**Bench-top thermal desorber for sorbent tubes**

**Who needs it and why**
- Contract laboratories that analyse air samples day and night, with changing staff.
- They load tubes in the evening and want finished results in the morning.

**Goals**
- Work through 50 capped tubes unattended. Tubes are 89 x 6.35 mm, of steel or glass, and weigh up to 25 g with caps, 1 kg in all.
- Keep each tube capped until its turn, and cap it again afterwards. The caps may be our own.
- Change tubes within 1 minute.
- Heat the tube to 400 °C and collect its vapour on a cold trap at -30 °C.
- Fire the trap to 400 °C, at 40 K/s or faster up to 300 °C.
- Hold the sample path from tube to chromatograph at up to 300 °C, including an outlet line at least 0.9 m long.
- Leak-test every tube before heating, and be able to re-collect the split flow.

**Constraints**
- Bench space 480 mm wide, 700 mm deep and 650 mm high, outlet line included.
- At most 40 kg, for a lift by two people.
- 230 V single-phase, 600 W.
- Helium at up to 4 bar and dry air at 5.5 bar, both in 1/8 in tube. No liquid coolant.
- Serial port, and ready and start signals for the chromatograph.
- Laboratory air at 15 to 30 °C.
- IEC 61010-1: users can't touch hot parts in normal use.
- A fault cuts heat and motion, but the chromatograph's column keeps its carrier gas.
- Seals, filters and trap can be changed in the laboratory with hand tools.

**Volume and cost**
- 300 a year.
- A premium product: reliable nights matter more than price, but cost still counts.

The designer's answer:

**What one tube asks for**

Each tube must be fetched, uncapped, sealed at both ends, tested, heated, recapped and returned. The moving loads are small: 25 g in the hand and 1 kg in the store. The harder loads come from sealing, from pulling caps and from heat. Helium at 4 bar pushes a seal off a 6.35 mm tube with 0.4 MPa x 31.7 mm² = 13 N. The trap must swing between -30 and 400 °C within a hand's breadth of a 300 °C valve.

**A wheel and a short arm**

A rack of 50 with a gantry is the obvious alternative. A capped tube is 105 mm long, so the gantry must lift by more than that and travel over the whole rack on two more long axes. A wheel that carries tubes straight into the oven needs no arm, but then seals, oven and cap puller all crowd round its rim.

I choose a carousel with tubes on a 120 mm radius. Fifty slots give a 15.1 mm pitch, and 10.5 mm caps leave 4.6 mm between them. A small arm serves three stations round one pivot: cap puller at -90°, carousel at -25.2° and seals at +90°. It needs only 40 mm of reach and 10 mm of lift.

Both rotary axes use a 0.42 N m stepper and a toothed belt, with spindles in pairs of 6001 bearings. A 5:1 ratio makes a slot exactly 20 full steps, and 4:1 puts all three arm stations on full steps.

- **Carousel:** about 0.02 kg m² brought to 30°/s in 0.1 s needs 0.1 N m. Half the motor's torque gives 1.05 N m.
- **Swing:** the worst moment is pushing two caps past their spring balls, 2 x 9 N x 0.51 x 0.06 m = 0.55 N m before friction. The drive gives 0.84 N m.

Reach, lift and grip are bought air slides and an air gripper, since each has only two positions.

**Pulling caps without pulling the tube**

The caps are turned from PTFE, with an O-ring and a groove. The arm swings both grooves into two stainless forks, which then part by 20 mm each. A cap covers 9 mm of tube, so 11 mm stays free. Both caps leave together, so most of the pull cancels in the tube.

The rest falls on the jaws. At 40 N a jaw, a 90° V gives 113 N of contact force, or about 17 N of grip at a friction of 0.15. The lift can push with up to 43 N, so a tight upper seal may make the tube slip. Its friction must be measured before release; above 17 N, a stronger gripper is needed.

**Sealing, then heating from behind**

The lift starts the tube in the fixed upper seal, and a 16 mm cylinder brings the lower seal up. At 5.5 bar it pushes with 201 mm² x 0.55 MPa = 110 N, against the gas's 13 N and the O-rings' friction. The lower seal's two guide rods are screwed to the deck above, so this force returns to the autosampler plate. Four disc springs of 210 N hold the hot valve plate down against it.

A clamshell oven would need room on both sides of the tube, where the hand is. One grooved aluminium block comes from behind instead, with a 9 mm nose that fits between the open jaws. Its air is cut to 2 bar, or 40 N. A straight groove presses at its ends, which bends a tube of 5 mm bore with 20 N x 12 mm / 15.5 mm³ = 15 MPa. Full pressure would give over 40 MPa, too much to trust to glass. The price is heat from one side, over 60 of the tube's 89 mm.

**One hot plate for valve, seal and line**

A bought six-port valve sits in a 16 mm aluminium plate on ceramic posts, inside fibre insulation. The fixed seal, the trap's inlet block and the outlet line's block are screwed to the same plate, so one 100 W heater serves them all. The vane actuator stands above on a vented bracket and turns the valve through a thin shaft and an Oldham coupling. It gives about 1.2 N m lasting; the hot valve's need must be measured.

The fixed seal has a 6 mm neck, 12 mm long, to spare its O-ring. That ring then reaches an estimated 245 °C.

**A trap that is cold, then quickly hot**

With liquid coolant ruled out, two Peltier modules do the cooling. The trap is a 3 mm quartz tube with its ribbon heater wound directly on it, 3.4 mm over all. The heated 88 mm store about 1.25 J/K, so 80 W starts it at 64 K/s.

The cold sleeve has a 5.4 mm bore. The 1 mm air gap passes 2π x 0.039 x 0.08 / ln(5.4/3.4) = 0.042 W/K, about 18 W when hot. A 1.9 mm web in the cold block slows that heat on its way to the coolers.

The coolers take 72 W and pump about 6 W. At 0.15 K/W the sink runs 12 K over its air.

**Gas, air and wiring**

Four solenoid valves on a stainless manifold route the carrier. Two transducers test the tube for leaks and flow resistance, and a third flow module re-collects the split. The moving seal's steel capillary has a coil of four turns. The arm's hoses hang in half a turn round the pivot, which the swing unwinds.

Five thermal cut-outs and a stop button, all in series, drop the heater and drive relays. A dump valve then vents the cylinders, so no air drives them. The gas valves are fed ahead of those relays.

**Making 300 a year**

The chassis is 2 mm galvanised sheet, laser cut and bent, which needs no tooling and changes easily. Plates and blocks are milled, round parts turned.

Covers, clip discs, drum, grip and trap box are moulded. Eleven moulds are a heavy outlay at this volume, but curved covers with bosses and 50 spring clips a disc would cost much handwork otherwise. Cover walls are 3 mm with draft, and open edges where the mould halves meet lean 3°.

**Assembly and service**

The autosampler is built and adjusted on its own 8 mm plate, then slid in from the front onto six posts. Partition, deck, hot valve, the first covers and rear panel follow, then the trap, lid, line and remaining covers, and the carousel last.

Vent filters sit behind a front door. The seals are reached with hood and arm housing off, and with the guard unscrewed and drawn forward on its hoses. The trap leaves through a rear hatch, but its nut lies under the lid, so the hood, the outside gas tubes, the line's clip and the lid come off first.

**Check against the brief**

The changes named below are not yet in the model that follows, and all of them hold up its release.

- **50 tubes, 25 g, 1 kg:** met, with 50 slots, 0.25 N of tube on 17 N of grip, and 0.1 N m needed of the carousel's 1.05 N m.
- **Capped before and after:** provided; to be tested over many cycles.
- **Tube change:** to be tested. The axis speeds give about 25 s before settling time, but a heated tube must first cool enough for its caps, whose FKM rings bear only about 200 °C. That time must be worked out; if it exceeds the 35 s left, the tube needs an air jet.
- **Size:** met, about 434 x 615 x 590 mm with the line, or 448 mm wide with its bare liner, of 480 x 700 x 650 mm.
- **Mass:** met, 34 kg of 40 kg; the changes below must fit in the rest.
- **Tube at 400 °C:** to be tested, above all for evenness along and round the tube.
- **Trap at -30 °C:** missed at the top of the range. By estimate it holds while the air at the sink stays below about 29 °C, and the cabinet warms that air a little above the room's. The sink needs a duct for room air and a stronger fan, to reach 0.13 K/W: 30 °C + 78 W x 0.13 K/W = 40 °C, under the 41 °C it may have. That leaves 1 K on two estimates, so it must be tested in a room at 30 °C.
- **Trap firing:** to be tested; an estimated 60 K/s on average to 300 °C.
- **Sample path at 300 °C:** missed at the upper seal, 245 °C by estimate. The seal needs a small heater with its own cut-out, and its O-ring will then age faster. Its filter is of steel fibre, as PTFE bears only 260 °C.
- **Outlet line:** length met, about 1.1 m against 0.9 m. It loses an estimated 68 to 78 W of its heater's 80 W, so 300 °C is to be tested.
- **Leak test and re-collection:** provided; sensitivity to be tested.
- **600 W:** to be tested. The four heaters' 360 W together would fill their 15 A rail, so the controller keeps the oven's off while the trap's fires. Heaters and drives alone can then draw 280 W + 6 A x 24 V = 424 W before supply losses; the upper seal's heater and the stronger fan will add to that.
- **Gas, air and signal connections, no liquid coolant:** met, with 1/8 in unions, serial and six-pole sockets and Peltier cooling; a C14 inlet takes the 230 V.
- **No touching hot parts:** missed. The bay has no shutter, and a finger through the hand's 46 mm gate can reach the oven and the upper seal. Carousel and bay need a cover that keeps heat and motion off while open, and stays locked, even without current, until both are safe to touch; 85 mm of depth is left for it, and reloading must wait for the valve plate too, which heats that seal. The outlet line sheds its loss over only 0.12 m² of jacket, whose surface temperature must still be worked out.
- **Fault behaviour:** provided in the circuit for a trip, to be tested; missed for a mains failure, when the column loses its gas. A stop on the screen alone would depend on the processor, so a latching button low on the front panel breaks the cut-outs' circuit. A bypass with its own regulator, open without current, must feed helium to the outlet line; where it branches off and joins is still to be worked out.
- **Service with hand tools:** met, with hex keys and spanners of 17 mm for the seals and 11 mm for the trap, though the trap takes the longest.
- **Loss of air:** the jaws hold by friction alone, so a tube can slip. The gripper needs a spring that keeps it shut.
- **Reliable nights:** not shown; the whole cycle needs an endurance run.
- **Cost:** not costed; moulds and bought units need quotes first.

design.py (build123d, millimetres) builds the pieces and their assembly, and ends with product, the parts list, where each made piece names the folder of its shop programs. Its other words: bodies: what moves as one, the first standing still; joins: how the copies of a body hold; joints: a tree, each at 0 in the pose drawn; couples: gears, screws, belts and cables; cables: drawn only; order: each copy with the way it comes from, and how far; show: about six seconds of the product at work; yearly: how many are made in a year; spec: the ratings, loads, sizes and flows of such a product; drives: what moves each axis; tools: tool points with their payload; unit: two parts of one bought reducer or screw. Part 1 of 6:

FILE: design.py
"""Automated two-stage thermal desorber with a carousel for 50 sorbent tubes."""

import math
from functools import cache, partial

from build123d import *

# Cabinet sheets, covers and the autosampler plate have their origin on the bench, under the left end of the cabinet's face.

UP, DOWN, LEFT, RIGHT, FRONT, BACK = (0, 0, 1), (0, 0, -1), (-1, 0, 0), (1, 0, 0), (0, -1, 0), (0, 1, 0)
ON = (Align.CENTER, Align.CENTER, Align.MIN)
UNDER = (Align.CENTER, Align.CENTER, Align.MAX)
PITCH = {3: 0.5, 4: 0.7, 5: 0.8, 6: 1, 8: 1.25, 10: 1.5}  # ISO coarse threads
CLEAR = {3: 3.4, 4: 4.5, 5: 5.5, 6: 6.6}  # clearance holes
CLINCH = {3: (4.2, 6.3, 1.5), 4: (5.4, 7.9, 2), 5: (6.4, 8.7, 2), 6: (8.7, 11, 4)}  # self-clinching nuts: hole, body, height
SUNK_HEAD = 2.24  # a countersunk head, in diameters of its thread
DOWEL_PRESS, DOWEL_PLAY, DOWEL_SLOT = 0.02, 0.02, 0.5  # a dowel's seat is reamed so much smaller, its mate's hole so much larger; the second of a pair has so much to each end of a slot
DISC_SPRING_FREE, DISC_SPRING_H = 0.6, 0.45  # DIN 2093 A 8, which gives 210 N when pressed so far
CUTOUT_AF, CUTOUT_STUD, CUTOUT_TAP, CUTOUT_H, CUTOUT_TABS = 16, 5, 6.2, 19, (-4, 4)  # thermal cut-outs on a stud M4
TEE_AXIS, TEE_ARM = 7, 10  # a tee's middle above its seat, and its nuts' ends from there


def polar(centre, radius, angle):
    return centre[0] + radius * math.cos(math.radians(angle)), centre[1] + radius * math.sin(math.radians(angle))


def facing(point, way, x_way=None):
    """A place whose z axis points that way."""
    return Location(Plane(origin=point, z_dir=way, x_dir=x_way or (BACK if way[0] else RIGHT)))


def level(points, z, way=UP):
    """Places at one height, from points in plan."""
    return [facing((x, y, z), way) for x, y in points]


def upright(points, y, way):
    """Places on a wall across y, from points (x, z)."""
    return [facing((x, y, z), way) for x, z in points]


# Cabinet
WIDTH, DEPTH, HEIGHT = 430, 300, 465
FOOT_H, FOOT_WEB, FOOT_IN = 15, 8, 18
FACE_D = 25  # depth of the front covers; the bulkhead stands behind them
SHEET, SKIN, BEND_R = 2, 1.5, 2  # chassis sheet, lid and side panels, inner bend radius
FLANGE = 22
FLOOR_Z = FOOT_H + SHEET
LEFT_X, RIGHT_X, REAR_Y, TOP_Z = SKIN, WIDTH - SKIN, DEPTH - SKIN, HEIGHT - SKIN  # the chassis' outside
PARTITION_X, DECK_Z = 250, 290
DECK_TOP = DECK_Z + SHEET
LID_SKIRT = 18
LID_PLAY, LID_UNION_HOLE = 0.5, 14  # room for bends and powder at each side of the chassis, and round the gas unions
PANEL_TOP, PANEL_Y0, PANEL_Y1, PANEL_CORNER = HEIGHT - LID_SKIRT - 2, FACE_D + 1, REAR_Y - 1, 3

# Moulded covers
WALL, DRAFT, LOW_DRAFT, EDGE_R = 3, 1, 0.6, 4
INSIDE_R, ROOT_R = WALL / 2, 0.8  # where walls meet, and at the roots of bosses and low steps
SHUT_OFF, LEDGE = 3, 2  # open edges lean so far from the pull, for the mould's halves to shut along them; where a wall can't, a ledge behind it does, from this width on
SEAM_X, LOW_SEAM, HIGH_SEAM, SEAM = 264, 159, 355, 1
HOOD_X0, HOOD_X1, HOOD_TOP, HOOD_BACK, HOOD_END, BOW, BOW_STEP = 16, 178, 480, 44, 80, 11, 2
HOOD_MID = (HOOD_X0 + HOOD_X1) / 2
BOW_R = ((HOOD_X1 - HOOD_MID) ** 2 + (BOW - BOW_STEP) ** 2) / (2 * (BOW - BOW_STEP))
BADGE_Z, BADGE_SIZE, BADGE_DEEP = 367, (95, 14), 0.5  # the recess under the hood's vents
VENT_PITCH, VENT_ROW, VENT_SMALL, VENT_LARGE = 12, 11.7, 3.5, 6.5
HOOD_ROWS, HOOD_HOLES, HOOD_VENT_Z = 8, 13, 388
SIDE_ROWS, SIDE_HOLES, SIDE_VENT_Y, SIDE_VENT_Z = 16, 32, 260, 41
NOSE_Y, NOSE_R = -180, 250  # the arc of arm housing and apron
NOSE_CENTRE = (HOOD_MID, NOSE_Y + NOSE_R)
NOSE_LEFT, NOSE_RIGHT, NOSE_ROOF = (17, 19), (127, 120), (349, 337)  # at the cabinet's face, at the nose
BAY_Y, BAY_X, BAY_TOP = -125, 172, (273, 269)  # the loading bay
CHEEK_END = (150, 22)  # where the bay's slanted cheek ends, in plan
SOFFIT_EDGE = [(NOSE_RIGHT[0] + 0.5, -BOW), (NOSE_RIGHT[0] + 2.5, CHEEK_END[1])]  # the free edge of the bay's soffit, in plan
POCKET_AT, POCKET_SIZE, POCKET_DEEP, POCKET_FRAME = (231, 260), (26, 12), 8, (36, 20, 1.5)
EAR_W, EAR_H = 14, 15  # the arm housing's ears lie under the hood
SILL_Y, KEEPERS, SHOULDER, SHOULDER_HEAD = -156, [(62, -162), (100, -162)], (5, 10), (9, 4)  # a sill in its nose slides under the heads of two shoulder screws
PEDESTAL_R, PEDESTAL_TOP = 50, 182
DOOR_X0, DOOR_X1, DOOR_Z0, DOOR_Z1, DOOR_LEDGE = SEAM_X, 413, 225, 315, 10
DOOR_SCREW_AT, DOOR_DISH_R, DOOR_DISH = (403, 268), 8, 1.5
BOSS_D, BOSS_PILOT = 8, 2.8  # for tapping screws 3.5
STOP_AT, STOP_D, STOP_L, STOP_TABS, STOP_RING = (395, 115), 16, 31, (-4, 4), (34, 1)  # the stop button lies low on the front panel, clear of the carousel; its body passes the bulkhead
BEZEL_W, BEZEL_H, BEZEL_D, BEZEL_TILT = 134, 164, 18, 14
WINDOW_W, WINDOW_H, WINDOW_UP = 84, 112, 3
WEDGE_W, WEDGE_Z0, WEDGE_Z1 = 124, 326, 438  # the front panel's pad, which tilts the display
BEZEL = Pos(346, -21.5, 393) * Rot(90 - BEZEL_TILT, 0, 0)
DISPLAY_PLATE_Z, DISPLAY_Z = 1, 6.5  # the backs of plate and display, inside the bezel's rim

# Tubes: 89 x 6.35, the standard sorbent tube
TUBE_D, TUBE_L = 6.35, 89
CAP_D, CAP_L, CAP_BORE, CAP_HEAD, CAP_GROOVE, CAP_NECK, CAP_FIT = 10.5, 17, 9, 3, 3.5, 7.5, TUBE_D + 0.15
CAP_GLAND_D, CAP_GLAND_W, CAP_GLAND_Z = 8, 1.4, 4  # for an O-ring 6 x 1
CAP_EASE, CAP_LEAD = 0.4, 0.5  # the chamfers of the groove's flanks, and those of its two ends

# Carousel
SLOTS, TUBE_CIRCLE, DISC_R, DISC_T, DRUM_R, CLIP_BARB = 50, 120, 127, 4, 108, 0.3
SLOT_ANGLE = 360 / SLOTS
TIP_R, TIP_DROP = TUBE_CIRCLE + 1, 1.5  # the clips' tips fall away, and lead the upper cap onto a disc that runs out
LOW_DISC_Z, HIGH_DISC_Z = 187, 246
DRUM_H = HIGH_DISC_Z - LOW_DISC_Z - DISC_T
DISC_TOP = HIGH_DISC_Z + DISC_T
TUBE_TOP = DISC_TOP + CAP_BORE
TUBE_Z = TUBE_TOP - TUBE_L
GRIP_R, GRIP_H, GRIP_BAR, GRIP_TURN, GRIP_RING = 28, 5, (48, 8, 6), -27, (1.8, 1.2)  # the ring is the groove round the grip
DRUM_BOLT_R, DRUM_POCKET_D, DRUM_POCKET, HUB_D, HUB_FLANGE, SPIGOT_L, GRIP_THREAD = 21, 7.6, 2, 30, (57, 5), 20, 14
DRIVE_PIN_R, DRIVE_PIN_D, DRIVE_PIN_L, DRUM_PIN_L, DRIVE_PIN_FIT, DRUM_NUT_ROOM = 23, 6, 16, 10, 6.1, 9.5
TONGUE_W, RAMP_W, RAMP_ANGLE, TUBE_FLOAT = 3.6, 2.4, 12, 0.5  # the tube's back stop, and the rib under it
DARK_SLOTS, WHITE_SLOT = range(-13, -4), 3  # counted from the slot that faces the arm

# Arm
PIVOT, ARM_IN, REACH, PICK_ANGLE = (78, -48), 60, 40, -25.2
CAROUSEL = polar(PIVOT, ARM_IN + REACH + TUBE_CIRCLE, PICK_ANGLE)
DECAP_ANGLE, SEAL_ANGLE = -90, 90
SWING = SEAL_ANGLE - DECAP_ANGLE
DECAP = polar(PIVOT, ARM_IN, DECAP_ANGLE)
SEAL = polar(PIVOT, ARM_IN + REACH, SEAL_ANGLE)
ARM_Z, ARM_T, TABLE_L, TABLE_W, TABLE_H = 165, 10, 84, 40, 24
STOP_R, BUFFER_D, STOP_PIN_D = 36, 10, 6
LIFT, LIFT_L, LIFT_W, LIFT_H, LIFT_FACE = 10, 24, 20, 40, -10  # the lift stands on the rear end of the slide table
ANGLE_LEG, ANGLE_T, ANGLE_Z = 30, 5, 1  # the gripper's bracket
GRIPPER_X, GRIPPER_L, GRIPPER_W, GRIPPER_H, GRIPPER_SUNK, JAW_STROKE = -2, 34, 32, 22, 1.5, 4
JAW_RESERVE = 1  # so much further each finger could close; the tube stops it first
JAW_GAP, JAW_W, JAW_NOSE_W, JAW_H, JAW_HOLES, JAW_PINS, JAW_SEAT = 1.5, 6, 4.7, 8, (38.5, 44.5), (34.5, 48.5), (32.5, 51)
JAW_Z = ARM_Z + ARM_T + TABLE_H + ANGLE_Z + ANGLE_T + GRIPPER_H / 2 + JAW_H

# Autosampler plate and its two belt drives
PLATE_Z, PLATE_T = 92, 8
PLATE_TOP = PLATE_Z + PLATE_T
POSTS, POST_D, POST_THREAD = [(36, -105), (160, -140), (238, -15), (34, 10), (34, 150), (150, 150)], 16, 11
HOUSING_Z, HOUSING_L, HOUSING_D, HOUSING_PILOT, HOUSING_FLANGE, HOUSING_BOLT_R = 94, 56, 36, 34, (54, 6), 22.5
BEARING_BORE, BEARING_D, BEARING_W = 12, 28, 8  # 6001
SPINDLE_Z, SPINDLE_TOP, SPINDLE_FLAT, SPINDLE_FLAT_L, COLLAR_H = 66, 174, 5, 10, 3
FLAG_Z, FLAG_T, FLAG_R = HOUSING_Z + HOUSING_L + COLLAR_H, 1, 26
HUB_Z, FLAG_SCREW_R = FLAG_Z + FLAG_T, 11
HOME_EDGE, FLAG_PAST = 5, 10  # the arm's flag shades its fork from so many degrees off the decapper to so many past the seals
SET_SCREW_Z, CIRCLIP = 170, (11.5, 1.1)  # DIN 471 groove for a shaft of 12
BELT_PITCH, BELT_TEETH, BELT_W, BELT_Z = 3, 100, 9, 80.65  # HTD 3M
MOTOR_TEETH, CAROUSEL_TEETH, ARM_TEETH = 16, 80, 64
CAROUSEL_MOTOR_ANGLE, ARM_MOTOR_ANGLE = 143, 0
MOTOR_SQUARE, MOTOR_PILOT = 31, 22  # NEMA 17
MOTOR_IN, MOTOR_OUT, MOTOR_TURNS = 5, 1.5, (45, 0)  # a motor slides in until its belt passes the flanges, and is turned so that no screw lies over the belt
FORK_SENSOR_PITCH, FORK_SENSOR_Z = 19, 140

# Guides, decapper, seals and oven
ROD_D, ROD_SPAN, ROD_SEAT, ROD_CLEAR, BUSH_D = 8, 60, 3, 11, 10
PUSH_THREAD, PUSH_STUD, PUSH_SET, PUSH_RELIEF, TOMMY_D = 11, 12, 4, 1.5, 2.5  # so much of the stud stays out, to set a fork's height
BLOCK_L, BLOCK_W, BLOCK_H, PUSH_OFF, FORK_HOLE = 76, 22, 20, 15, 7
FORK_REACH, FORK_W, FORK_T, FORK_TIP, DECAP_STROKE = 32, 16, 3, 1, 20
FORK_SINK = (3 * SUNK_HEAD - CLEAR[3]) / 2
FORK_BOSS = (6, 14, 5.5)  # from and to so far before the tube's axis, and its height
DETENT_X, DETENT_Z, DETENT_NOSE, DETENT_L, DETENT_BALL, DETENT_STROKE = 2.6, 2.2, 5.35, 9, 2.5, 0.8  # the ball stands past the cap's middle, above the fork
DECAP_RODS = (DECAP[0], DECAP[1] - FORK_REACH)
CAP_BODY, FORK_PLAY = CAP_L - CAP_HEAD - CAP_GROOVE, 0.1  # a shut fork stands so far from the body of a seated cap, which it has pushed home
UPPER_FORK_TOP = DISC_TOP + CAP_BODY + FORK_PLAY + FORK_T + DECAP_STROKE  # both forks stand open
LOWER_FORK_TOP = TUBE_Z + CAP_BORE - CAP_BODY - FORK_PLAY - DECAP_STROKE
TIE_T, TIE_Z, ROD_L = 6, DECK_Z - SHEET, DECK_Z - PLATE_TOP + ROD_SEAT
CYLINDER_SIDE, CYLINDER_HOLES, CYLINDER_ENDS, CYLINDER_NOSE = 29, 18, 35, 4.5  # ISO 21287 type, bore 16
ROD_END_Z = PLATE_Z + CYLINDER_NOSE
UPPER_PUSH_L = UPPER_FORK_TOP - DECAP_STROKE - FORK_T - BLOCK_H - ROD_END_Z - PUSH_SET
LOWER_PUSH_L = LOWER_FORK_TOP - FORK_T - BLOCK_H - ROD_END_Z - PUSH_SET
SEAL_STROKE, SEAL_DEPTH, SEAL_SPARE, SEAL_SPACER = 25, 8, 1, 15  # the shut seals are a little longer than the tube
SEAL_GAP = SEAL_STROKE - LIFT - SEAL_DEPTH
SEAL_AF, SEAL_D, SEAL_CHAMFER = 17, 20, 0.9  # hexagon bar, and the circle round its corners
SEAL_THREAD, SEAL_NOSE_L, NUT_H, NUT_TOP = 14, 9, 10, 3  # the nut's thread is M14 x 1
GLAND_D, GLAND_H, FILTER_T = 9.3, 2.2, 1  # for an O-ring of dash size 010
SEAL_BLOCK_Z = ROD_END_Z + SEAL_SPACER
MOBILE_SEAL_Z, FIXED_SEAL_Z = TUBE_Z - SEAL_GAP - NUT_TOP, TUBE_TOP + LIFT + SEAL_SPARE - SEAL_DEPTH + NUT_TOP  # their faces
SEAL_PORT, GAS_BORE = 14, 2.5  # the port lies under the mobile seal's face
SEAL_NECK_D, SEAL_NECK = 6, (17, 29)  # the fixed seal's heat break, from and to so far above its face: with oven and valve at 400 and 300 C the O-ring reaches 245 C
HEATER_L, HEATER_BORE, PROBE_BORE, OVEN_GROOVE = 50, 6.05, 2.1, (TUBE_D / 2 + 0.025, 1)  # the groove's radius, and its axis before the nose
OVEN_Z, OVEN_STROKE, OVEN_W, OVEN_L, OVEN_H, OVEN_NOSE = 226, 25, 20, 26, 60, (9, 5)
OVEN_TOUCH = OVEN_STROKE - 1  # the oven meets the tube before its cylinder's end
OVEN_Y = SEAL[1] + OVEN_GROOVE[1] + OVEN_TOUCH
REGULATOR_AF, REGULATOR_L = 12, 20  # in the rear port of the oven's cylinder; its 2 bar give 40 N, which a glass tube bears
OVEN_PROBE, PROBE_L, PROBE_IN, PROBE_COLLAR = (4, 16), 20, 14, (4, 2)
OVEN_POST_L, OVEN_POST_OFF, OVEN_ROD_OFF, OVEN_ROD_L, OVEN_SPACER, OVEN_HEATER_Y, OVEN_THREAD = 16, 12, 24, 50, 12, 9.5, 10.2
OVEN_CUTOUT_AT, KEEPER_Z = (16, 0), -OVEN_H / 2 - BEND_R  # heater and thermocouple stand on the keeper's foot
CERAMIC_D, JACKET_T, JACKET_GAP = 8, 4, 0.5  # the steatite posts, and the oven's fibre jacket
CARRIER_Y, CARRIER_T = OVEN_Y + OVEN_L + SKIN + OVEN_POST_L, 8
STAND_W, STAND_T, STAND_TOP = 66, 12, 246
STAND_BACK = CARRIER_Y + CARRIER_T + OVEN_SPACER + CYLINDER_NOSE

# Heated valve
HOT_X0, HOT_X1, HOT_Y0, HOT_Y1, HOT_T, HOT_GAP = 54, 150, 40, 80, 16, 10
HOT_Z = DECK_TOP + HOT_GAP
HOT_TOP = HOT_Z + HOT_T
HOT_POSTS, HOT_HEATER_Y, HOT_GRUB_X, HOT_PROBE, HOT_CUTOUT = [(60, 45), (90, 74), (145, 45), (145, 75)], 64, 86, (61, 57), (62, 71)
VALVE, VALVE_FOOT, VALVE_TURN, VALVE_PORT_R, VALVE_PORT_Z = (128, 62), (19, 10), 60, 20, HOT_TOP + 8
BOX_X0, BOX_X1, BOX_Y0, BOX_Y1, BOX_TOP, BOX_FOOT, LINER = 30, 164, 31, 95, 366, 14, 6
HAT_W, HAT_L, HAT_H, HAT_FOOT, ACTUATOR_HOLES, ACTUATOR_SHAFT_L = 38, 46, 35, 13, 34, 18
OLDHAM_D, OLDHAM_HUB, OLDHAM_DISC, OLDHAM_TENON, SHAFT_D, SHAFT_FLAT = 20, 7, 8, (5, 3), 8, 3
OLDHAM_FLOAT, OLDHAM_PLAY = 0.4, 0.25  # end play, into which the hot valve and its shaft grow, and that of a tenon in its slot, which the actuator's stops are set for
OLDHAM_Z = BOX_TOP + HAT_H - ACTUATOR_SHAFT_L - OLDHAM_FLOAT - OLDHAM_DISC - OLDHAM_HUB
COUPLING_Z, COUPLING_D, COUPLING_HUB, COUPLING_BORE = 342, 14, 13, 21
COUPLING_L = OLDHAM_Z + OLDHAM_HUB - COUPLING_Z
STEM_D, VALVE_KEY_D = 5, 4
VALVE_KEY_Z = HOT_TOP - VALVE_FOOT[1] / 2
INLET_BLOCK, INLET_SLOT, INLET_SCREW_SPAN, INLET_SCREW_Z, INLET_SPOTFACE = (16, 20, 34), 9, 8, HOT_Z + HOT_T / 2, (6, 3)  # it carries the plate's heat out to the trap's union
UNION_W, UNION_NUT, CUFF_W, CUFF_TOP = 8, (11, 12), 30, 346
LINE_UNION_Z, LINE_NUT_H, LINE_TIP, LINE_WINDOW = 330, 5, (3, 6), (28, 328)  # the window in the liner: its width and its sill
LINE_BLOCK_W, LINE_BLOCK_Y, LINE_BLOCK_FOOT, LINE_BLOCK_HOLES = 14, (43, 60, 68), 6, (7, 74.5)  # the front of its head, and the front and back of its column
LINE_HEAD_Z, LINE_GRUB_Z, LINER_TOP = LINE_UNION_Z + UNION_W + LINE_NUT_H + 0.5, 347, BOX_TOP - 10

# Cold trap
TRAP_X, TRAP_Y, TRAP_FRONT_Y, TRAP_HEATER_Y = 100, 164, 96, 116
SINK_W, SINK_Y0, SINK_Y1, SINK_T, FINS, FIN_T, FIN_H, FIN_PITCH = 106, 110, 260, 10, 27, 0.8, 42, 3  # 0.15 K/W in the fan's draught
SINK_TOP, SINK_CUTOUT_AT = DECK_TOP + SINK_T, (66, 236)
PELTIER_W, PELTIER_T, PAD_T = 40, 6, 0.2  # a cooler with a pad on each side. At 38 C on the sink it holds the cold block at -35 C
COLD_L, COLD_T, COLD_WEB, COLD_AXIS, SLEEVE_D, SLEEVE_BORE = 80, 3, 1.9, 24, 9, 5.4
QUARTZ_D, WINDING_T, TRAP_FITTING_D = 3, 0.2, 8  # the heater's ribbon lies right on the quartz, under a skin of ceramic cement
TRAP_D = QUARTZ_D + 2 * WINDING_T  # the air between it and the sleeve keeps the heat in while it is fired
STAR_D, STAR_HUB, STAR_L, STAR_RIBS, STAR_TIP, STAR_OFF = SLEEVE_BORE - 0.15, 4, 2.4, 3, 0.6, COLD_L / 2 - 2  # its spacers, whose ribs end in square tips
COLD_SLOT, COLD_SLOT_Z = (32, 14), (COLD_T + COLD_AXIS - SLEEVE_D / 2) / 2
TRAP_Z = SINK_TOP + PELTIER_T + COLD_AXIS
TRAP_BOX, TRAP_BOX_RIM, TRAP_BUSH = (68, 98, 46), 10, (20, 9)  # the bushes keep the box 8 from the trap's heater, and clear the trap, which the sleeve alone places
CLAMP_OFF, CLAMP_PITCH, CLAMP_ROOF, CLAMP_X, CLAMP_HEEL, CLAMP_LUG = 23.5, 30, 5.5, (-9, 6), (2, 4), 4  # the heel's width, and its height
CLAMP_TOE_W, CLAMP_AIR, CLAMP_BAY_R = 6, 1.5, 3.5  # a toe at the middle of each cooler; the bays beside the toes leave air over the cold block
FOAM_T, FOAM_SLICES, FOAM_SHOULDER, FOAM_TUNNEL = 20, 4, 20.5, (18, 6)
DUCT_W, DUCT_FRONT, DUCT_WALL_Y, DUCT_FLOOR_Z = 84, 112, 228, 205

# Gas controls and supplies
MANIFOLD_AT, MANIFOLD_SIZE, GAS_VALVE_Y, GAS_OUTLET = (184, 170), (25, 96, 20), (-33, -11, 11, 33), 5.5
MODULES, MODULE_SIZE, MODULE_PORT = [(224, 65 + 60 * k) for k in range(4)], (34, 50, 80), 12  # split, desorb vent, re-collection, carrier
DIFFERENTIAL_AT, DIFFERENTIAL_SIZE, DIFFERENTIAL_EARS, DIFFERENTIAL_PORT = (192, 64), (22, 34, 24), 22, 8
DECK_PASSES = [(28, 130), (180, 255)]
ISLAND_AT, ISLAND_SIZE, STATIONS, STATION_PITCH = (100, 225), (140, 40, 50), 8, 14
DUMP_AT, DUMP_SIZE, DUMP_EARS = (146, 264), (44, 20, 46), 28
SUPPLY_24_AT, SUPPLY_5_AT, EARTH_AT = (344, 162), (212, 215), (268, 262)
EARTH_TAG_T, EARTH_WASHER = 0.8, (8, 4.3, 0.5)  # the ring terminal, and the toothed washer DIN 6798 A that locks its screw
FAN_SQUARE, FANS = 71.5, [(100, 248), (340, 390)]
INLET_AT, SERIAL_AT, TERMINAL_AT = (385, 110), (310, 230), (370, 230)
GAS_INLETS, GAS_INLET_Y = (81, 129, 147), 285
PURGE_ORIFICE = (0.1, 1)  # bore and length; it lets 0.5 L/min of dry air into the trap's box
PURGE_PORT_AT, PURGE_THREAD, PURGE_STUD, PURGE_FITTING_AF, PURGE_FITTING_L = (18, 20), 5, 7, 8, 14  # on that box's rear wall
SERIAL_CUTOUT, SERIAL_PITCH, SERIAL_FLANGE, SERIAL_SHELL, JACK_D, JACK_PITCH = (22.2, 13), 25, (30.8, 12.5, 1), (19.3, 10.7), 2.84, 25.4 / 40  # D-sub, shell size E, mounted from outside; its posts are 4-40 UNC
FILTER_SEATS, VENT_UNIONS = [[(x, z) for x in (328, 354, 380)] for z in (287, 252)]  # behind the access panel
FILTER_D, FILTER_L, FILTER_PORT = 16, 60, 4
GROMMETS, GROMMET_HOLE = [(90, 66), (216, 66), (268, 48), (176, 396), (236, 396), (100, 436), (56, 436)], 25  # in the partition: y, z

# The guard behind the loading bay, and the way of the arm's hoses
GUARD_X0, GUARD_X1, GUARD_Z0, GUARD_TOP, GUARD_GROMMET = 7, 195, LOW_SEAM + 1, 312, (38, 270)
GUARD_GATE, GUARD_SLOT = (55, 101, 245), (14, 273)  # the hand's opening: left, right and top; the tube's slot: width and top
SHELF_X0, SHELF_X1, SHELF_Y = 78, 112, -30
LOOM_D, LOOM_R, LOOM_DROP = 13, 24, 32  # the bundle, its coil about the pivot, and how far that sinks
P_CLIP_BAND, P_CLIP_RUBBER, P_CLIP_SCREW, CLIP_BASE, CLIP_FOOT, LEAD_TIE = 0.8, 1.5, 14, 16, 3.5, 7
LOOM_Z = GUARD_TOP + P_CLIP_BAND + P_CLIP_RUBBER + LOOM_D / 2
COIL_R, COIL_TURNS, COIL_Y = 25, 4, 95  # of the mobile seal's capillary
LOOM_OFF, LEAD_OFF = CLIP_FOOT + LOOM_D / 2, CLIP_FOOT + LEAD_TIE / 2  # how far a tied bundle lies from its sheet
ARM_LOOM_X, ARM_LOOM_Y, DECAP_LOOM_X, MOTOR_LOOM_X, SENSOR_LOOM_Y = LEFT_X + SHEET + LOOM_OFF, 39, 116, 160, 128
OVEN_LOOM_Y, OVEN_LOOM_Z, FORK_LEADS = 216, 186, (248, -4)

# Boards
BOARD_W, BOARD_H, BOARD_T, BOARD_OFF = 110, 80, 1.6, 10
BOARD_HOLES = [(x * (BOARD_W / 2 - 4), y * (BOARD_H / 2 - 4)) for x in (-1, 1) for y in (-1, 1)]
MOTION_BOARD, HEATER_BOARD, AIR_BOARD, PROCESSOR_BOARD, GAS_BOARD = BOARDS = [
    facing((PARTITION_X + BOARD_OFF, y, z), RIGHT) for y, z in ((95, 130), (220, 130), (95, 235), (220, 235), (105, 375))]

# The middle of each keyed socket on its board
MOTION_SOCKETS = {"power": (44, -20), "bus": (28, 31), "carousel motor": (-32, -6), "swing motor": (2, -6),
                  **{f"fork {k + 1}": (-38 + 13 * k, 32) for k in range(3)}, **{f"sensor {k + 1}": (-46 + 14.5 * (k % 4), 20 - 12 * (k // 4)) for k in range(8)}}
HEATER_SOCKETS = {"power": (45, 6), "bus": (-48, -2), "valve": (-38, 32), "trap": (-24, 32), "line": (-10, 32), "oven": (4, 32), "coolers": (18, 32), "fan 1": (38, 32), "fan 2": (38, 22),
                  "cut-out": (38, -24), "motion": (-8, -9), "air valves": (-20, -9), "gas valves": (-31, -9), **{f"probe {k + 1}": (-38 + 14 * k, -33) for k in range(4)}}
PROCESSOR_SOCKETS = {"power": (46, -20), "motion": (-26, -31), "heater": (14, -31), "air valves": (-48, 0), "gas valves": (-26, 31), "display": (2, 32), "serial": (46, 20), "ready": (46, 2)}
VALVE_SOCKETS = {"power": (44, -24), "bus": (47, 8), "island": (-48.5, 0), "dump": (4, -22), **{f"valve {k + 1}": (-36 + 12 * k, 32) for k in range(4)},
                 **{f"module {k + 1}": (-38.5 + 14.5 * k, -32) for k in range(4)}, **{f"transducer {k + 1}": (16 + 14 * k, 32) for k in range(2)}}

# Transfer line
LINE_D, LINE_START, LINE_SLEEVE, LINE_LEAD_Z, COLLAR_D, COLLAR_T = 35, LINER_TOP + 1, 8, 402, 48, 5
LINE_ARCH = [(83, 82, 531), (92, 128, 558), (98, 175, 569), (106, 250, 541), (116, 305, 492), (123, 322, 430)]
LINE_CLIP_AT, LINE_CLIP_BORE, LINE_CLIP_T, LINE_CLIP_W, LINE_CLIP_SCREW = (127, 360), LINE_D - 1, 1.3, 13, 27  # on the rear panel
LINE_TAIL = [(132, 324, 285), (165, 328, 185), (260, 328, 150), (345, 328, 215), (385, 328, 320)]


# Places that several pieces share
def belt_centres(teeth):
    """The distance at which the belt is taut round the motor's pulley and one of so many teeth."""
    spare = (BELT_TEETH - (teeth + MOTOR_TEETH) / 2) * BELT_PITCH
    step, centres = (teeth - MOTOR_TEETH) * BELT_PITCH / (2 * math.pi), spare / 2
    for _ in range(30):
        lean = math.asin(step / centres)
        centres = (spare - 2 * step * lean) / (2 * math.cos(lean))
    return centres


def spot(xy, z, turn=0):
    return Pos(*xy, z) * Rot(0, 0, turn)


def each(places, inner):
    """Every inner place at every one of the places."""
    return [at * within for at in places for within in inner]


def behind(screws, grip):
    """The places of nuts, so far behind the heads of their screws."""
    return each(screws, [Pos(0, 0, -grip) * FLIP])


FLIP = Rot(180, 0, 0)
CAROUSEL_TURN = PICK_ANGLE + 180
WHEEL, ARM = spot(CAROUSEL, 0, CAROUSEL_TURN), spot(PIVOT, 0, DECAP_ANGLE)
SPINDLES = [WHEEL, ARM * Rot(0, 0, 90)]  # x points to their flats
BELTS = [spot(CAROUSEL, BELT_Z, CAROUSEL_MOTOR_ANGLE), spot(PIVOT, BELT_Z, ARM_MOTOR_ANGLE)]
MOTOR_SEATS = [at * Pos(belt_centres(teeth), 0, PLATE_TOP - BELT_Z) * FLIP for at, teeth in zip(BELTS, (CAROUSEL_TEETH, ARM_TEETH))]  # x points away from the spindle
MOTORS = [seat * Rot(0, 0, turn) for seat, turn in zip(MOTOR_SEATS, MOTOR_TURNS)]
FORK_SENSORS = [spot(polar(centre, FLAG_R + gap, angle), FORK_SENSOR_Z, angle + 90) for centre, gap, angle in ((CAROUSEL, 5, CAROUSEL_TURN + 15 * SLOT_ANGLE), (CAROUSEL, 2, CAROUSEL_TURN - 20 * SLOT_ANGLE), (PIVOT, 2, 0))]
BUFFER_PAST = math.degrees(2 * math.asin((BUFFER_D + STOP_PIN_D + 1) / 4 / STOP_R))
BUFFERS = level([polar(PIVOT, STOP_R, angle + 180) for angle in (DECAP_ANGLE - BUFFER_PAST, SEAL_ANGLE + BUFFER_PAST)], PLATE_TOP)
TABLE = ARM * Pos(0, 0, ARM_Z + ARM_T)
HAND = TABLE * Pos(0, 0, TABLE_H)
ANGLE, GRIPPER = HAND * Pos(LIFT_FACE, 0, ANGLE_Z), HAND * Pos(GRIPPER_X, 0, ANGLE_Z + ANGLE_T)
FINGERS, JAWS = [[ARM * Pos(0, 0, z) * turn for turn in (Location(), FLIP)] for z in (JAW_Z - JAW_H, JAW_Z)]
RODS = [(x + side * ROD_SPAN / 2, y) for x, y in (DECAP_RODS, SEAL) for side in (-1, 1)]
LOWER_BLOCK = spot(DECAP_RODS, LOWER_FORK_TOP - FORK_T - BLOCK_H)
UPPER_BLOCK = spot(DECAP_RODS, UPPER_FORK_TOP - FORK_T - BLOCK_H, 180)
SEAL_BLOCK = spot(SEAL, SEAL_BLOCK_Z)
FORKS = [spot(DECAP, top - FORK_T) for top in (LOWER_FORK_TOP, UPPER_FORK_TOP)]
DETENT = facing((DETENT_X, -DETENT_NOSE, FORK_T + DETENT_Z), BACK)
DECAP_CYLINDERS = [spot((DECAP_RODS[0] + side * PUSH_OFF, DECAP_RODS[1]), PLATE_Z, 180) for side in (-1, 1)]  # lower, upper
SEAL_CYLINDER = spot(SEAL, PLATE_Z, 90)
SEAL_FACES, SEAL_INLET = [spot(SEAL, MOBILE_SEAL_Z), spot(SEAL, FIXED_SEAL_Z) * FLIP], facing((0, SEAL_AF / 2, -SEAL_PORT), BACK)
OVEN, CARRIER, STAND = spot((SEAL[0], OVEN_Y), OVEN_Z), facing((SEAL[0], CARRIER_Y + CARRIER_T, OVEN_Z), FRONT), facing((SEAL[0], STAND_BACK, OVEN_Z), FRONT)
OVEN_CYLINDER = STAND
OVEN_RODS = [Pos(side * OVEN_ROD_OFF, 0, 0) for side in (-1, 1)]
HAT = spot(VALVE, BOX_TOP)
ACTUATOR = spot(VALVE, BOX_TOP + HAT_H)
COUPLING = spot(VALVE, COUPLING_Z, -90 - VALVE_TURN / 2)  # x points to the flats
OLDHAM = COUPLING * Pos(0, 0, OLDHAM_Z - COUPLING_Z)
OLDHAM_HUBS = [OLDHAM, OLDHAM * Pos(0, 0, 2 * OLDHAM_HUB + OLDHAM_DISC + OLDHAM_FLOAT) * FLIP]
SEAL_TEE, LINE_UNION, LINE_GRUB = spot(SEAL, HOT_TOP), spot(SEAL, LINE_UNION_Z), spot(SEAL, LINE_GRUB_Z, -90)
OVEN_CUTOUT, VALVE_CUTOUT, SINK_CUTOUT = facing((OVEN_W / 2, *OVEN_CUTOUT_AT), RIGHT, UP), spot(HOT_CUTOUT, HOT_TOP, 90), spot(SINK_CUTOUT_AT, SINK_TOP)
TRAP = spot((TRAP_X, TRAP_Y), SINK_TOP)
CLAMPS = [TRAP * Rot(0, 0, turn) * Pos(CLAMP_OFF, 0, 0) for turn in (0, 180)]
TRAP_BOX_PORTS = [(facing((x, side * TRAP_BOX[1] / 2, z), (0, side, 0)), d)  # the trap's two ends, and the leads
                  for x, side, z, d in (*[(0, end, COLD_AXIS + PELTIER_T, TRAP_BUSH[0]) for end in (-1, 1)], (-18, 1, 18, 9))]
PURGE_PORT = Pos(0, TRAP_BOX[1] / 2, 0) * Rot(DRAFT, 0, 0) * upright([PURGE_PORT_AT], 0, BACK)[0]  # square to the drafted wall
PURGE_NUT = PURGE_PORT * Pos(0, 0, -WALL) * FLIP
TRAP_BUSHES = [facing((TRAP_X, TRAP_Y + y, TRAP_Z), BACK) for y in (WALL + 0.8 - TRAP_BOX[1] / 2, TRAP_BOX[1] / 2 - 0.3)]  # their flanges look to the back, where the trap comes from
FOAM = [TRAP * Pos(0, FOAM_T * (k + 1) - COLD_L / 2, 0) for k in range(FOAM_SLICES)]
TRAP_CUTOUT = TRAP * Pos(-FOAM_TUNNEL[0] / 4, 0, PELTIER_T + COLD_T)
MANIFOLD = spot(MANIFOLD_AT, DECK_TOP)
MANIFOLD_OUTLETS = [facing((-MANIFOLD_SIZE[0] / 2, y, MANIFOLD_SIZE[2] - 7), LEFT) for y in GAS_VALVE_Y]
MANIFOLD_ENDS = [facing((0, side * MANIFOLD_SIZE[1] / 2, 6), (0, side, 0)) for side in (-1, 1)]
MANIFOLD_GAUGE = facing((-GAS_OUTLET, -MANIFOLD_SIZE[1] / 2, MANIFOLD_SIZE[2] - 7), FRONT)  # on the outlet that feeds the tube
DIFFERENTIAL, DUMP = spot(DIFFERENTIAL_AT, DECK_TOP), spot(DUMP_AT, FLOOR_Z)
FEET = level([(x, y) for x in (FOOT_IN, WIDTH - FOOT_IN) for y in (62, 262)] + [(130, -150), (225, -70)], FOOT_H)
APRON_POSTS, APRON_POST_L = [(30, -70), (185, -122), (215, -25)], 55
HOOD_PINS, HOOD_MAGNETS = [(13, 440), (215, 440)], [(195, 385), (215, 410)]
HOOD_BOSSES = [(30, 64), (160, 64)]
LINE_CLIP, TRAP_HATCH = upright([LINE_CLIP_AT, (TRAP_X, TRAP_Z)], REAR_Y, BACK)  # the trap is drawn out through the hatch
GUARD_Y = FACE_D - SHEET
LOOM_CLIP = spot((PIVOT[0] + LOOM_R, SHELF_Y + 12), GUARD_TOP, 180)

# Dowels: each place is the middle of a pin, in the joint's face
DRIVE_PINS = [polar((0, 0), DRIVE_PIN_R, angle) for angle in (0, 120)]
TABLE_PINS, LIFT_PINS, GRIPPER_PINS = level([(-24, 0), (24, 0)], 0), level([(x - TABLE_L / 2, 0) for x in (4, 20)], 0), level([(4, 0), (18, 0)], 0)
LIFT_FACE_PINS = [facing((LIFT_FACE, 0, z), RIGHT) for z in (13, 25)]
FINGER_PINS = level([(x, JAW_GAP + JAW_W / 2) for x in JAW_PINS], JAW_H / 2)

# Screws: each place is the face that the head bears on
DIAGONAL = [Pos(side * CYLINDER_HOLES / 2, side * CYLINDER_HOLES / 2, 0) for side in (-1, 1)]
FOOT_SCREWS, FOOT_NUTS = each(FEET, [Pos(0, 0, -FOOT_WEB) * FLIP]), each(FEET, [Pos(0, 0, SHEET)])
BULKHEAD_SCREWS = level([(x, FACE_D + 13) for x in (50, 190, 300, 380)], FOOT_H, DOWN)
REAR_SCREWS = level([(x, REAR_Y - 13) for x in (50, 160, 240, 380)], FOOT_H, DOWN)
PARTITION_SCREWS = [at for y, way in ((FACE_D, FRONT), (REAR_Y, BACK)) for at in upright([(PARTITION_X + 23, z) for z in (60, 230, 430)], y, way)]
DECK_SCREWS = [facing((PARTITION_X + SHEET, y, DECK_Z + 13), RIGHT) for y in (60, 160, 270)] + upright([(x, DECK_Z + 13) for x in (50, 190)], REAR_Y, BACK)
SIDE_HOLES_AT = [(y, z) for y in (FACE_D + 13, REAR_Y - 13) for z in (38, 232, 434)]
SIDE_SCREWS = [facing((x, y, z), way) for x, way in ((0, LEFT), (WIDTH, RIGHT)) for y, z in SIDE_HOLES_AT]
LID_SCREWS = upright([(x, HEIGHT - 12) for x in (60, 215, 370)], DEPTH, BACK) + level([(150, FACE_D + 12)], HEIGHT)
LINE_COVER_SCREWS = level(HOOD_BOSSES, TOP_Z, DOWN)
HOUSING_PINS, HOUSING_EARS = [[(x, z) for x in (13, 200)] for z in (180, HIGH_SEAM + 8)]
PANEL_BOSSES = [(x, z) for x in (300, 410) for z in (78, 200, 445)]
ARM_HOUSING_SCREWS, FRONT_PANEL_SCREWS = upright(HOUSING_EARS, FACE_D - WALL, FRONT), upright(PANEL_BOSSES, FACE_D + SHEET, BACK)
GUARD_SCREWS = upright([(x, z) for x in (GUARD_X0 + 6.5, GUARD_X1 - 6.5) for z in (208, 296)], GUARD_Y, FRONT)
LOOM_SCREW = [LOOM_CLIP * Pos(P_CLIP_SCREW, 0, 2 * P_CLIP_BAND)]
APRON_SCREWS, KEEPER_SCREWS = level(APRON_POSTS, LOW_SEAM), level(KEEPERS, PLATE_TOP + APRON_POST_L)
DOOR_SCREW = upright([DOOR_SCREW_AT], DOOR_DISH, FRONT)
BEZEL_SCREWS = level([(x * 59, y * 74) for x in (-1, 1) for y in (-1, 1)], DISPLAY_PLATE_Z, DOWN)  # these three in the bezel's frame
DISPLAY_SCREWS = level([(x * 49, WINDOW_UP + y * 60) for x in (-1, 1) for y in (-1, 1)], DISPLAY_PLATE_Z, DOWN)
WEDGE_SCREWS = level([(x * 30, y) for x in (-1, 1) for y in (-45, 30)], DISPLAY_PLATE_Z - WALL, DOWN)
POST_FOOT_SCREWS, POST_SCREWS = level(POSTS, FOOT_H, DOWN), level(POSTS, PLATE_TOP)
HOUSING_BOLTS = [polar((0, 0), HOUSING_BOLT_R, angle) for angle in (60, 180, 300)]
HOUSINGS = [spot(centre, HOUSING_Z) for centre in (CAROUSEL, PIVOT)]
HOUSING_SCREWS = each(HOUSINGS, level(HOUSING_BOLTS, PLATE_TOP + HOUSING_FLANGE[1] - HOUSING_Z))
MOTOR_HOLES = [(x * MOTOR_SQUARE / 2, y * MOTOR_SQUARE / 2) for x in (-1, 1) for y in (-1, 1)]
MOTOR_SCREWS = each(MOTORS, level(MOTOR_HOLES, PLATE_T))
SENSOR_HOLES = [(side * FORK_SENSOR_PITCH / 2, -3.5) for side in (-1, 1)]
SENSOR_POSTS, SENSOR_SCREWS = each(FORK_SENSORS, level(SENSOR_HOLES, PLATE_TOP - FORK_SENSOR_Z)), each(FORK_SENSORS, level(SENSOR_HOLES, 3))
CYLINDER_SCREWS = each([at * Pos(0, 0, PLATE_T) for at in (*DECAP_CYLINDERS, SEAL_CYLINDER)], DIAGONAL)
ROD_FOOT_SCREWS, TIE_SCREWS, ROD_TOP_SCREWS = level(RODS, PLATE_Z, DOWN), level(RODS[:2], TIE_Z + TIE_T), level(RODS[2:], DECK_TOP)
FLAG_HOLES = [(0, side * FLAG_SCREW_R) for side in (-1, 1)]
FLAG_SCREWS = each(SPINDLES, level(FLAG_HOLES, FLAG_Z, DOWN))
PUSH_SCREWS = each([LOWER_BLOCK, UPPER_BLOCK], [Pos(-PUSH_OFF, 0, BLOCK_H)])
FORK_HOLES = [(0, side * FORK_HOLE - FORK_REACH) for side in (-1, 1)]
FORK_SCREWS = each(FORKS, level(FORK_HOLES, FORK_T))
TABLE_HOLES, LIFT_HOLES, GRIPPER_HOLES = [(x, y) for x in (-24, 24) for y in (-14, 14)], [(4 - TABLE_L / 2, y) for y in (-6, 6)], [(12, y) for y in (-6, 6)]
LIFT_FACE_HOLES = [facing((LIFT_FACE, y, z), RIGHT) for y in (-6, 6) for z in (13, 25)]
TABLE_SCREWS, GRIPPER_SCREWS = each([TABLE], level(TABLE_HOLES, -ARM_T, DOWN)), each([GRIPPER], level(GRIPPER_HOLES, GRIPPER_H - GRIPPER_SUNK))
LIFT_SCREWS, ANGLE_SCREWS = each([HAND], level(LIFT_HOLES, LIFT_H)), each([HAND * Pos(ANGLE_T, 0, 0)], LIFT_FACE_HOLES)
JAW_SCREWS = each([ARM], level([(x, side * (JAW_GAP + JAW_W / 2)) for side in (1, -1) for x in JAW_HOLES], JAW_Z + JAW_H / 2))
DRUM_BOLTS = [polar((0, 0), DRUM_BOLT_R, angle) for angle in (60, 180, 300)]
STAND_FEET = [(SEAL[0] + side * 22, STAND_BACK - STAND_T / 2) for side in (-1, 1)]
STAND_SCREWS = level(STAND_FEET, PLATE_Z, DOWN)
OVEN_CYLINDER_SCREWS = each([STAND * Pos(0, 0, STAND_T)], DIAGONAL)
OVEN_POSTS = [Pos(0, side * OVEN_POST_OFF, 0) for side in (-1, 1)]
OVEN_SPRINGS, CARRIER_SCREWS = each([CARRIER], each(OVEN_POSTS, [FLIP])), each([CARRIER * Pos(0, 0, CARRIER_T)], [Location(), *OVEN_RODS])

OVEN_SCREWS = each(OVEN_SPRINGS, [Pos(0, 0, DISC_SPRING_H)])
DUCT_SCREWS = level([(TRAP_X + x, STAND_BACK - STAND_T / 2) for x in (-30, -2)], STAND_TOP + SKIN)
INLET_SCREWS = upright([(TRAP_X + side * INLET_SCREW_SPAN / 2, INLET_SCREW_Z) for side in (-1, 1)], HOT_Y1 + INLET_BLOCK[1] - INLET_SPOTFACE[1], BACK)
HOT_SPRINGS, HOT_SCREWS = level(HOT_POSTS, HOT_TOP), level(HOT_POSTS, HOT_TOP + DISC_SPRING_H)
BOX_SCREWS = level([(x, y) for x in (BOX_X0 - 8, BOX_X1 + 8) for y in (BOX_Y0 + 14, BOX_Y1 - 14)], DECK_TOP + SKIN)
HAT_HOLES = [(x * (HAT_W / 2 + 7), y * 15) for x in (-1, 1) for y in (-1, 1)]
HAT_SCREWS, ACTUATOR_SCREWS = each([HAT], level(HAT_HOLES, SKIN)), each([ACTUATOR], level([(0, side * ACTUATOR_HOLES / 2) for side in (-1, 1)], -SKIN, DOWN))
LINE_BLOCK_SCREWS = level([(SEAL[0] + side * LINE_BLOCK_HOLES[0] / 2, LINE_BLOCK_HOLES[1]) for side in (-1, 1)], HOT_TOP + LINE_BLOCK_FOOT)
LINE_UNION_SCREW = upright([(SEAL[0], LINE_UNION_Z + UNION_W / 2)], LINE_BLOCK_Y[2], BACK)
SINK_SCREWS = level([(TRAP_X + side * (SINK_W / 2 - 5), y) for side in (-1, 1) for y in (SINK_Y0 + 6, SINK_Y1 - 10)], SINK_TOP)
CLAMP_HOLES = level([(0, k * CLAMP_PITCH) for k in (-1, 0, 1)], PELTIER_T + COLD_T + CLAMP_ROOF)
CLAMP_SPRINGS = each(CLAMPS, CLAMP_HOLES)
CLAMP_SCREWS = each(CLAMP_SPRINGS, [Pos(0, 0, DISC_SPRING_H)])
TRAP_BOX_HOLES = [(x * (TRAP_BOX[0] + TRAP_BOX_RIM + 2) / 2, y * 32) for x in (-1, 1) for y in (-1, 1)]
TRAP_BOX_SCREWS = each([TRAP], level(TRAP_BOX_HOLES, WALL))
MANIFOLD_HOLES = [(8, -22), (8, 22)]
MANIFOLD_SCREWS = each([MANIFOLD], level(MANIFOLD_HOLES, MANIFOLD_SIZE[2]))
MODULE_SCREWS = level([(x, y + side * 18) for x, y in MODULES for side in (-1, 1)], DECK_Z, DOWN)
DIFFERENTIAL_HOLES, DIFFERENTIAL_PORTS = [level([(0, side * y) for side in (-1, 1)], z) for y, z in ((DIFFERENTIAL_EARS, 3), (DIFFERENTIAL_PORT, DIFFERENTIAL_SIZE[2]))]
DUMP_HOLES = level([(side * DUMP_EARS, 0) for side in (-1, 1)], 3)
DIFFERENTIAL_SCREWS, DUMP_SCREWS = each([DIFFERENTIAL], DIFFERENTIAL_HOLES), each([DUMP], DUMP_HOLES)
ISLAND_SCREWS = level([(ISLAND_AT[0] + side * (ISLAND_SIZE[0] / 2 - 6), ISLAND_AT[1]) for side in (-1, 1)], FLOOR_Z + 10)
SUPPLY_24, SUPPLY_5 = spot(SUPPLY_24_AT, FLOOR_Z, 90), spot(SUPPLY_5_AT, FLOOR_Z, 90)
SUPPLY_24_HOLES, SUPPLY_5_HOLES = [(x, y) for x in (-75, 75) for y in (-25, 25)], [(-27.5, 0), (27.5, 0)]
SUPPLY_24_SCREWS, SUPPLY_5_SCREWS = each([SUPPLY_24], level(SUPPLY_24_HOLES, -SHEET, DOWN)), each([SUPPLY_5], level(SUPPLY_5_HOLES, -SHEET, DOWN))
FAN_HOLES = [(x * FAN_SQUARE / 2, y * FAN_SQUARE / 2) for x in (-1, 1) for y in (-1, 1)]
FAN_PLACES = upright(FANS, REAR_Y - SHEET, FRONT)
FAN_SCREWS = each(FAN_PLACES, level(FAN_HOLES, -SHEET, DOWN))
INLET, SERIAL, TERMINAL = [facing((x, REAR_Y, z), BACK, LEFT) for x, z in (INLET_AT, SERIAL_AT, TERMINAL_AT)]
PORT_SCREWS = [at * Pos(side * span / 2, 0, 3) for at, span in ((INLET, 40), (TERMINAL, 44)) for side in (-1, 1)]
JACK_POSTS = [SERIAL * Pos(side * SERIAL_PITCH / 2, 0, SERIAL_FLANGE[2]) for side in (-1, 1)]
BOARD_STANDOFFS, BOARD_SCREWS = each(BOARDS, level(BOARD_HOLES, -BOARD_OFF)), each(BOARDS, level(BOARD_HOLES, BOARD_T))
GAS_UNIONS, VENT_PLACES, FILTERS = level([(x, GAS_INLET_Y) for x in GAS_INLETS], TOP_Z), upright(VENT_UNIONS, FACE_D, FRONT), upright(FILTER_SEATS, FACE_D, FRONT)
EARTH_SCREW, CLIP_SCREW = level([EARTH_AT], FLOOR_Z + EARTH_TAG_T + EARTH_WASHER[2]), [LINE_CLIP * Pos(LINE_CLIP_SCREW, 0, LINE_CLIP_T)]

# Self-clinching nuts by sheet, thread and places; the stainless valve box takes the hardened kind
CLINCHED = {
    "Foot nut": ("Base", 4, FOOT_NUTS),
    "Base nut": ("Base", 4, behind(ISLAND_SCREWS, 10 + SHEET) + behind(DUMP_SCREWS, 3 + SHEET) + level([EARTH_AT], FOOT_H, DOWN)),
    "Bulkhead nut": ("Bulkhead", 4, behind(BULKHEAD_SCREWS, 2 * SHEET) + behind([at for at in SIDE_SCREWS + LID_SCREWS if at.position.Y < DEPTH / 2], SKIN + SHEET)
                     + behind(GUARD_SCREWS, 2 * SHEET) + behind(ARM_HOUSING_SCREWS, WALL + SHEET)),
    "Guard nut": ("Bay guard", 5, behind(LOOM_SCREW, 2 * P_CLIP_BAND + SHEET)),
    "Rear panel nut": ("Rear panel", 4, behind(REAR_SCREWS, 2 * SHEET) + behind([at for at in SIDE_SCREWS + LID_SCREWS if at.position.Y > DEPTH / 2], SKIN + SHEET)),
    "Line clip nut": ("Rear panel", 6, behind(CLIP_SCREW, LINE_CLIP_T + SHEET)),
    "Partition nut": ("Partition", 4, behind(PARTITION_SCREWS, 2 * SHEET)),
    "Deck nut": ("Deck", 4, behind(DECK_SCREWS, 2 * SHEET) + behind(BOX_SCREWS, SKIN + SHEET) + behind(SINK_SCREWS, SINK_T + SHEET) + behind(MANIFOLD_SCREWS, MANIFOLD_SIZE[2] + SHEET)
                 + level(HOT_POSTS, DECK_Z, DOWN)),
    "Small deck nut": ("Deck", 3, behind(DIFFERENTIAL_SCREWS, 3 + SHEET)),
    "Valve box nut": ("Valve box", 3, behind(HAT_SCREWS, 2 * SKIN)),
    "Display plate nut": ("Display plate", 4, each([BEZEL], behind(WEDGE_SCREWS, WALL + SHEET))),
}
FAN_NUTS, PORT_NUTS, JACK_NUTS = behind(FAN_SCREWS, SHEET + 25), behind(PORT_SCREWS, 3 + SHEET), behind(JACK_POSTS, SERIAL_FLANGE[2] + SHEET)
FILTER_NUTS = behind(FILTERS, SHEET)
STOP_BUTTON = facing((STOP_AT[0], -STOP_RING[1], STOP_AT[1]), FRONT)
STOP_NUT = STOP_BUTTON * Pos(0, 0, -STOP_RING[1] - WALL) * FLIP


# Features
def holes(places, d, depth=12):
    """Plain holes that run in from each place."""
    with Locations(*places):
        Cylinder(d / 2, depth, align=UNDER, mode=Mode.SUBTRACT)


def hole_and_slot(places, d, depth):
    """Takes a pair of dowels: the hole places the piece, and the slot, which points at it, stops it turning."""
    hole, slot_ = places
    toward = (slot_.inverse() * hole).position
    along = slot_ * Rot(0, 0, math.degrees(math.atan2(toward.Y, toward.X)))
    holes([hole, *each([along], [Pos(end * DOWEL_SLOT, 0, 0) for end in (-1, 1)])], d + DOWEL_PLAY, depth)
    with Locations(along):
        Box(2 * DOWEL_SLOT, d + DOWEL_PLAY, depth, align=UNDER, mode=Mode.SUBTRACT)


def tapped(places, d, depth):
    """Blind threads, drilled three pitches deeper."""
    holes(places, d, depth)
    holes(places, d - PITCH[d], depth + 3 * PITCH[d])


def clinch_holes(sheet):
    for owner, d, places in CLINCHED.values():
        if owner == sheet:
            holes(places, CLINCH[d][0], SHEET)


def cored(places, d, depth):
    """Moulded holes, which narrow from their mouths by the least draft."""
    with Locations(*places):
        Cone(d / 2 - lean(depth, LOW_DRAFT), d / 2, depth, align=UNDER, mode=Mode.SUBTRACT)


def lead_in(places, d, size=0.4):
    """Chamfers the mouths of holes."""
    with Locations(*places):
        Cone(d / 2, d / 2 + size, size, align=UNDER, mode=Mode.SUBTRACT)


def slab(x0, x1, y0, y1, z0, z1, mode=Mode.ADD):
    with Locations((x0, y0, z0)):
        Box(x1 - x0, y1 - y0, z1 - z0, align=Align.MIN, mode=mode)


def window(x0, x1, y0, y1, radius, mode=Mode.ADD):
    """A rectangle with round corners, in a sketch."""
    with Locations(((x0 + x1) / 2, (y0 + y1) / 2)):
        RectangleRounded(x1 - x0, y1 - y0, radius, mode=mode)


def turned(profile):
    """The half section of a round piece, from (diameter, z)."""
    with BuildSketch(Plane.XZ) as section:
        with BuildLine():
            Polyline([(d / 2, z) for d, z in profile], close=True)
        make_face()
    return section.sketch


def flange(start, end, inward, rising, height, t=SHEET, r=BEND_R):
    """A bend with its leg, along the outer corner from start to end; the web runs inward from there."""
    run = Vector(end) - Vector(start)
    with BuildPart() as leg:
        with BuildSketch(Plane(origin=start, x_dir=inward, z_dir=Vector(inward).cross(Vector(rising)))):
            with Locations((r + t, r + t)):
                Circle(r + t)
                Circle(r, mode=Mode.SUBTRACT)
            Rectangle(r + t, r + t, align=Align.MIN, mode=Mode.INTERSECT)
            with Locations((0, r + t)):
                Rectangle(t, height - r - t, align=Align.MIN)
        extrude(amount=run.length, dir=run.normalized())
    return leg.part


def across(y):
    """The plane at y whose sketch lies in x and z; it looks to the front."""
    return Plane.XZ.offset(-y)


def lean(length, draft=DRAFT):
    return length * math.tan(math.radians(draft))


def corners_of(part, hollow):
    """Its sharp edges: those that lie in hollows, or those that stand out."""
    first_face, found = {}, []
    for face in part.faces():
        for edge in face.edges():
            normal = face.normal_at(edge @ 0.5)
            turn = first_face.setdefault(edge, normal).cross(normal).dot(edge % 0.5)
            if abs(turn) > 0.05 and (turn > 0) == hollow:
                found.append(edge)
    return ShapeList(found)


def round_room(room, mouth):
    """Rounds the corners of what a core hollows out, but for those of its open side, which looks that way."""
    rim = room.faces().sort_by(Axis((0, 0, 0), mouth))[-1].edges()
    fillet(corners_of(room, False) - rim, INSIDE_R)


def bosses(places, d, length):
    """Drafted bosses, from their ends to the wall, with a radius at the root."""
    root = d / 2 + lean(length, LOW_DRAFT)
    with BuildPart(mode=Mode.PRIVATE) as boss:
        Cone(d / 2, root, length, align=ON)
        with Locations((0, 0, length)):
            Cylinder(root + ROOT_R + 0.1, WALL / 3, align=ON)
        fillet(corners_of(boss.part, True), ROOT_R)
    with Locations(*places):
        add(boss.part)


# Front covers: mouldings that leave their tools to the front. Each has a body (inset 0) and a room (inset WALL).
def face_plan(inset, x0, x1, bowed):
    """The cabinet's face seen from above, as a tall solid: round at the cabinet's corners, stepped out and bowed under the hood."""
    with BuildPart() as face:
        with BuildSketch() as plan:
            if bowed:
                with Locations((HOOD_MID, BOW_R - BOW)):
                    Circle(BOW_R - inset)
                with Locations((HOOD_MID, 0)):
                    Rectangle(HOOD_X1 - HOOD_X0 - 2 * inset, 2 * FACE_D, mode=Mode.INTERSECT)
            window(inset, WIDTH - inset, inset, 100, 2 * EDGE_R - inset)
            if bowed and not inset:
                fillet([plan.vertices().sort_by_distance((x, 0, 0))[0] for x in (HOOD_X0, HOOD_X1)], ROOT_R)
            with Locations(((x0 + x1) / 2, 0)):
                Rectangle(x1 - x0 + 2, 2 * HOOD_END, mode=Mode.INTERSECT)
        extrude(amount=HOOD_TOP + 10)
    return face.part


def tray(corners, back, bowed):
    """A drafted front cover from its outline at the rear edge."""
    with BuildPart() as cover:
        with BuildSketch(across(back)) as outline:
            Polygon(*corners, align=None)
            fillet([v for v in outline.vertices() if v.Y != 0 and not (HOOD_X0 - 1 < v.X < HOOD_X1 + 1 and abs(v.Y - HEIGHT) < WALL + 1)], 2)
        extrude(amount=back + BOW + 2, taper=DRAFT)
        add(face_plan(0, min(x for x, _ in corners), max(x for x, _ in corners), bowed), mode=Mode.INTERSECT)
    return cover.part


def tray_room(x0, x1, z0, z1, back, bowed=False):
    """The room in a tray of those outer sizes, behind the flat face or behind the bow."""
    with BuildPart() as room:
        with BuildSketch(across(back)):
            with Locations((x0 + WALL, z0 + WALL)):
                Rectangle(x1 - x0 - 2 * WALL, z1 - z0 - 2 * WALL, align=Align.MIN)
        extrude(amount=back + BOW + 2, taper=DRAFT)
        add(face_plan(WALL, x0, x1, bowed), mode=Mode.INTERSECT)
    return room.part


def rear_bosses(points, d=BOSS_D, pilot=BOSS_PILOT):
    """Bosses from a cover's face back to the bulkhead, cored down to the wall."""
    bosses(upright(points, FACE_D, FRONT), d, FACE_D - WALL)
    cored(upright(points, FACE_D, BACK), pilot, FACE_D - WALL)


HOOD_OUTLINE = [(0, HIGH_SEAM + SEAM / 2), (SEAM_X, HIGH_SEAM + SEAM / 2), (SEAM_X, HEIGHT), (HOOD_X1, HEIGHT), (HOOD_X1, HOOD_TOP), (HOOD_X0, HOOD_TOP), (HOOD_X0, HEIGHT), (0, HEIGHT)]
CAP_EDGE = Plane(origin=(0, FACE_D, HEIGHT + 0.2), x_dir=RIGHT, z_dir=(0, -lean(1, SHUT_OFF), 1))  # where the hood's cap runs on over the lid
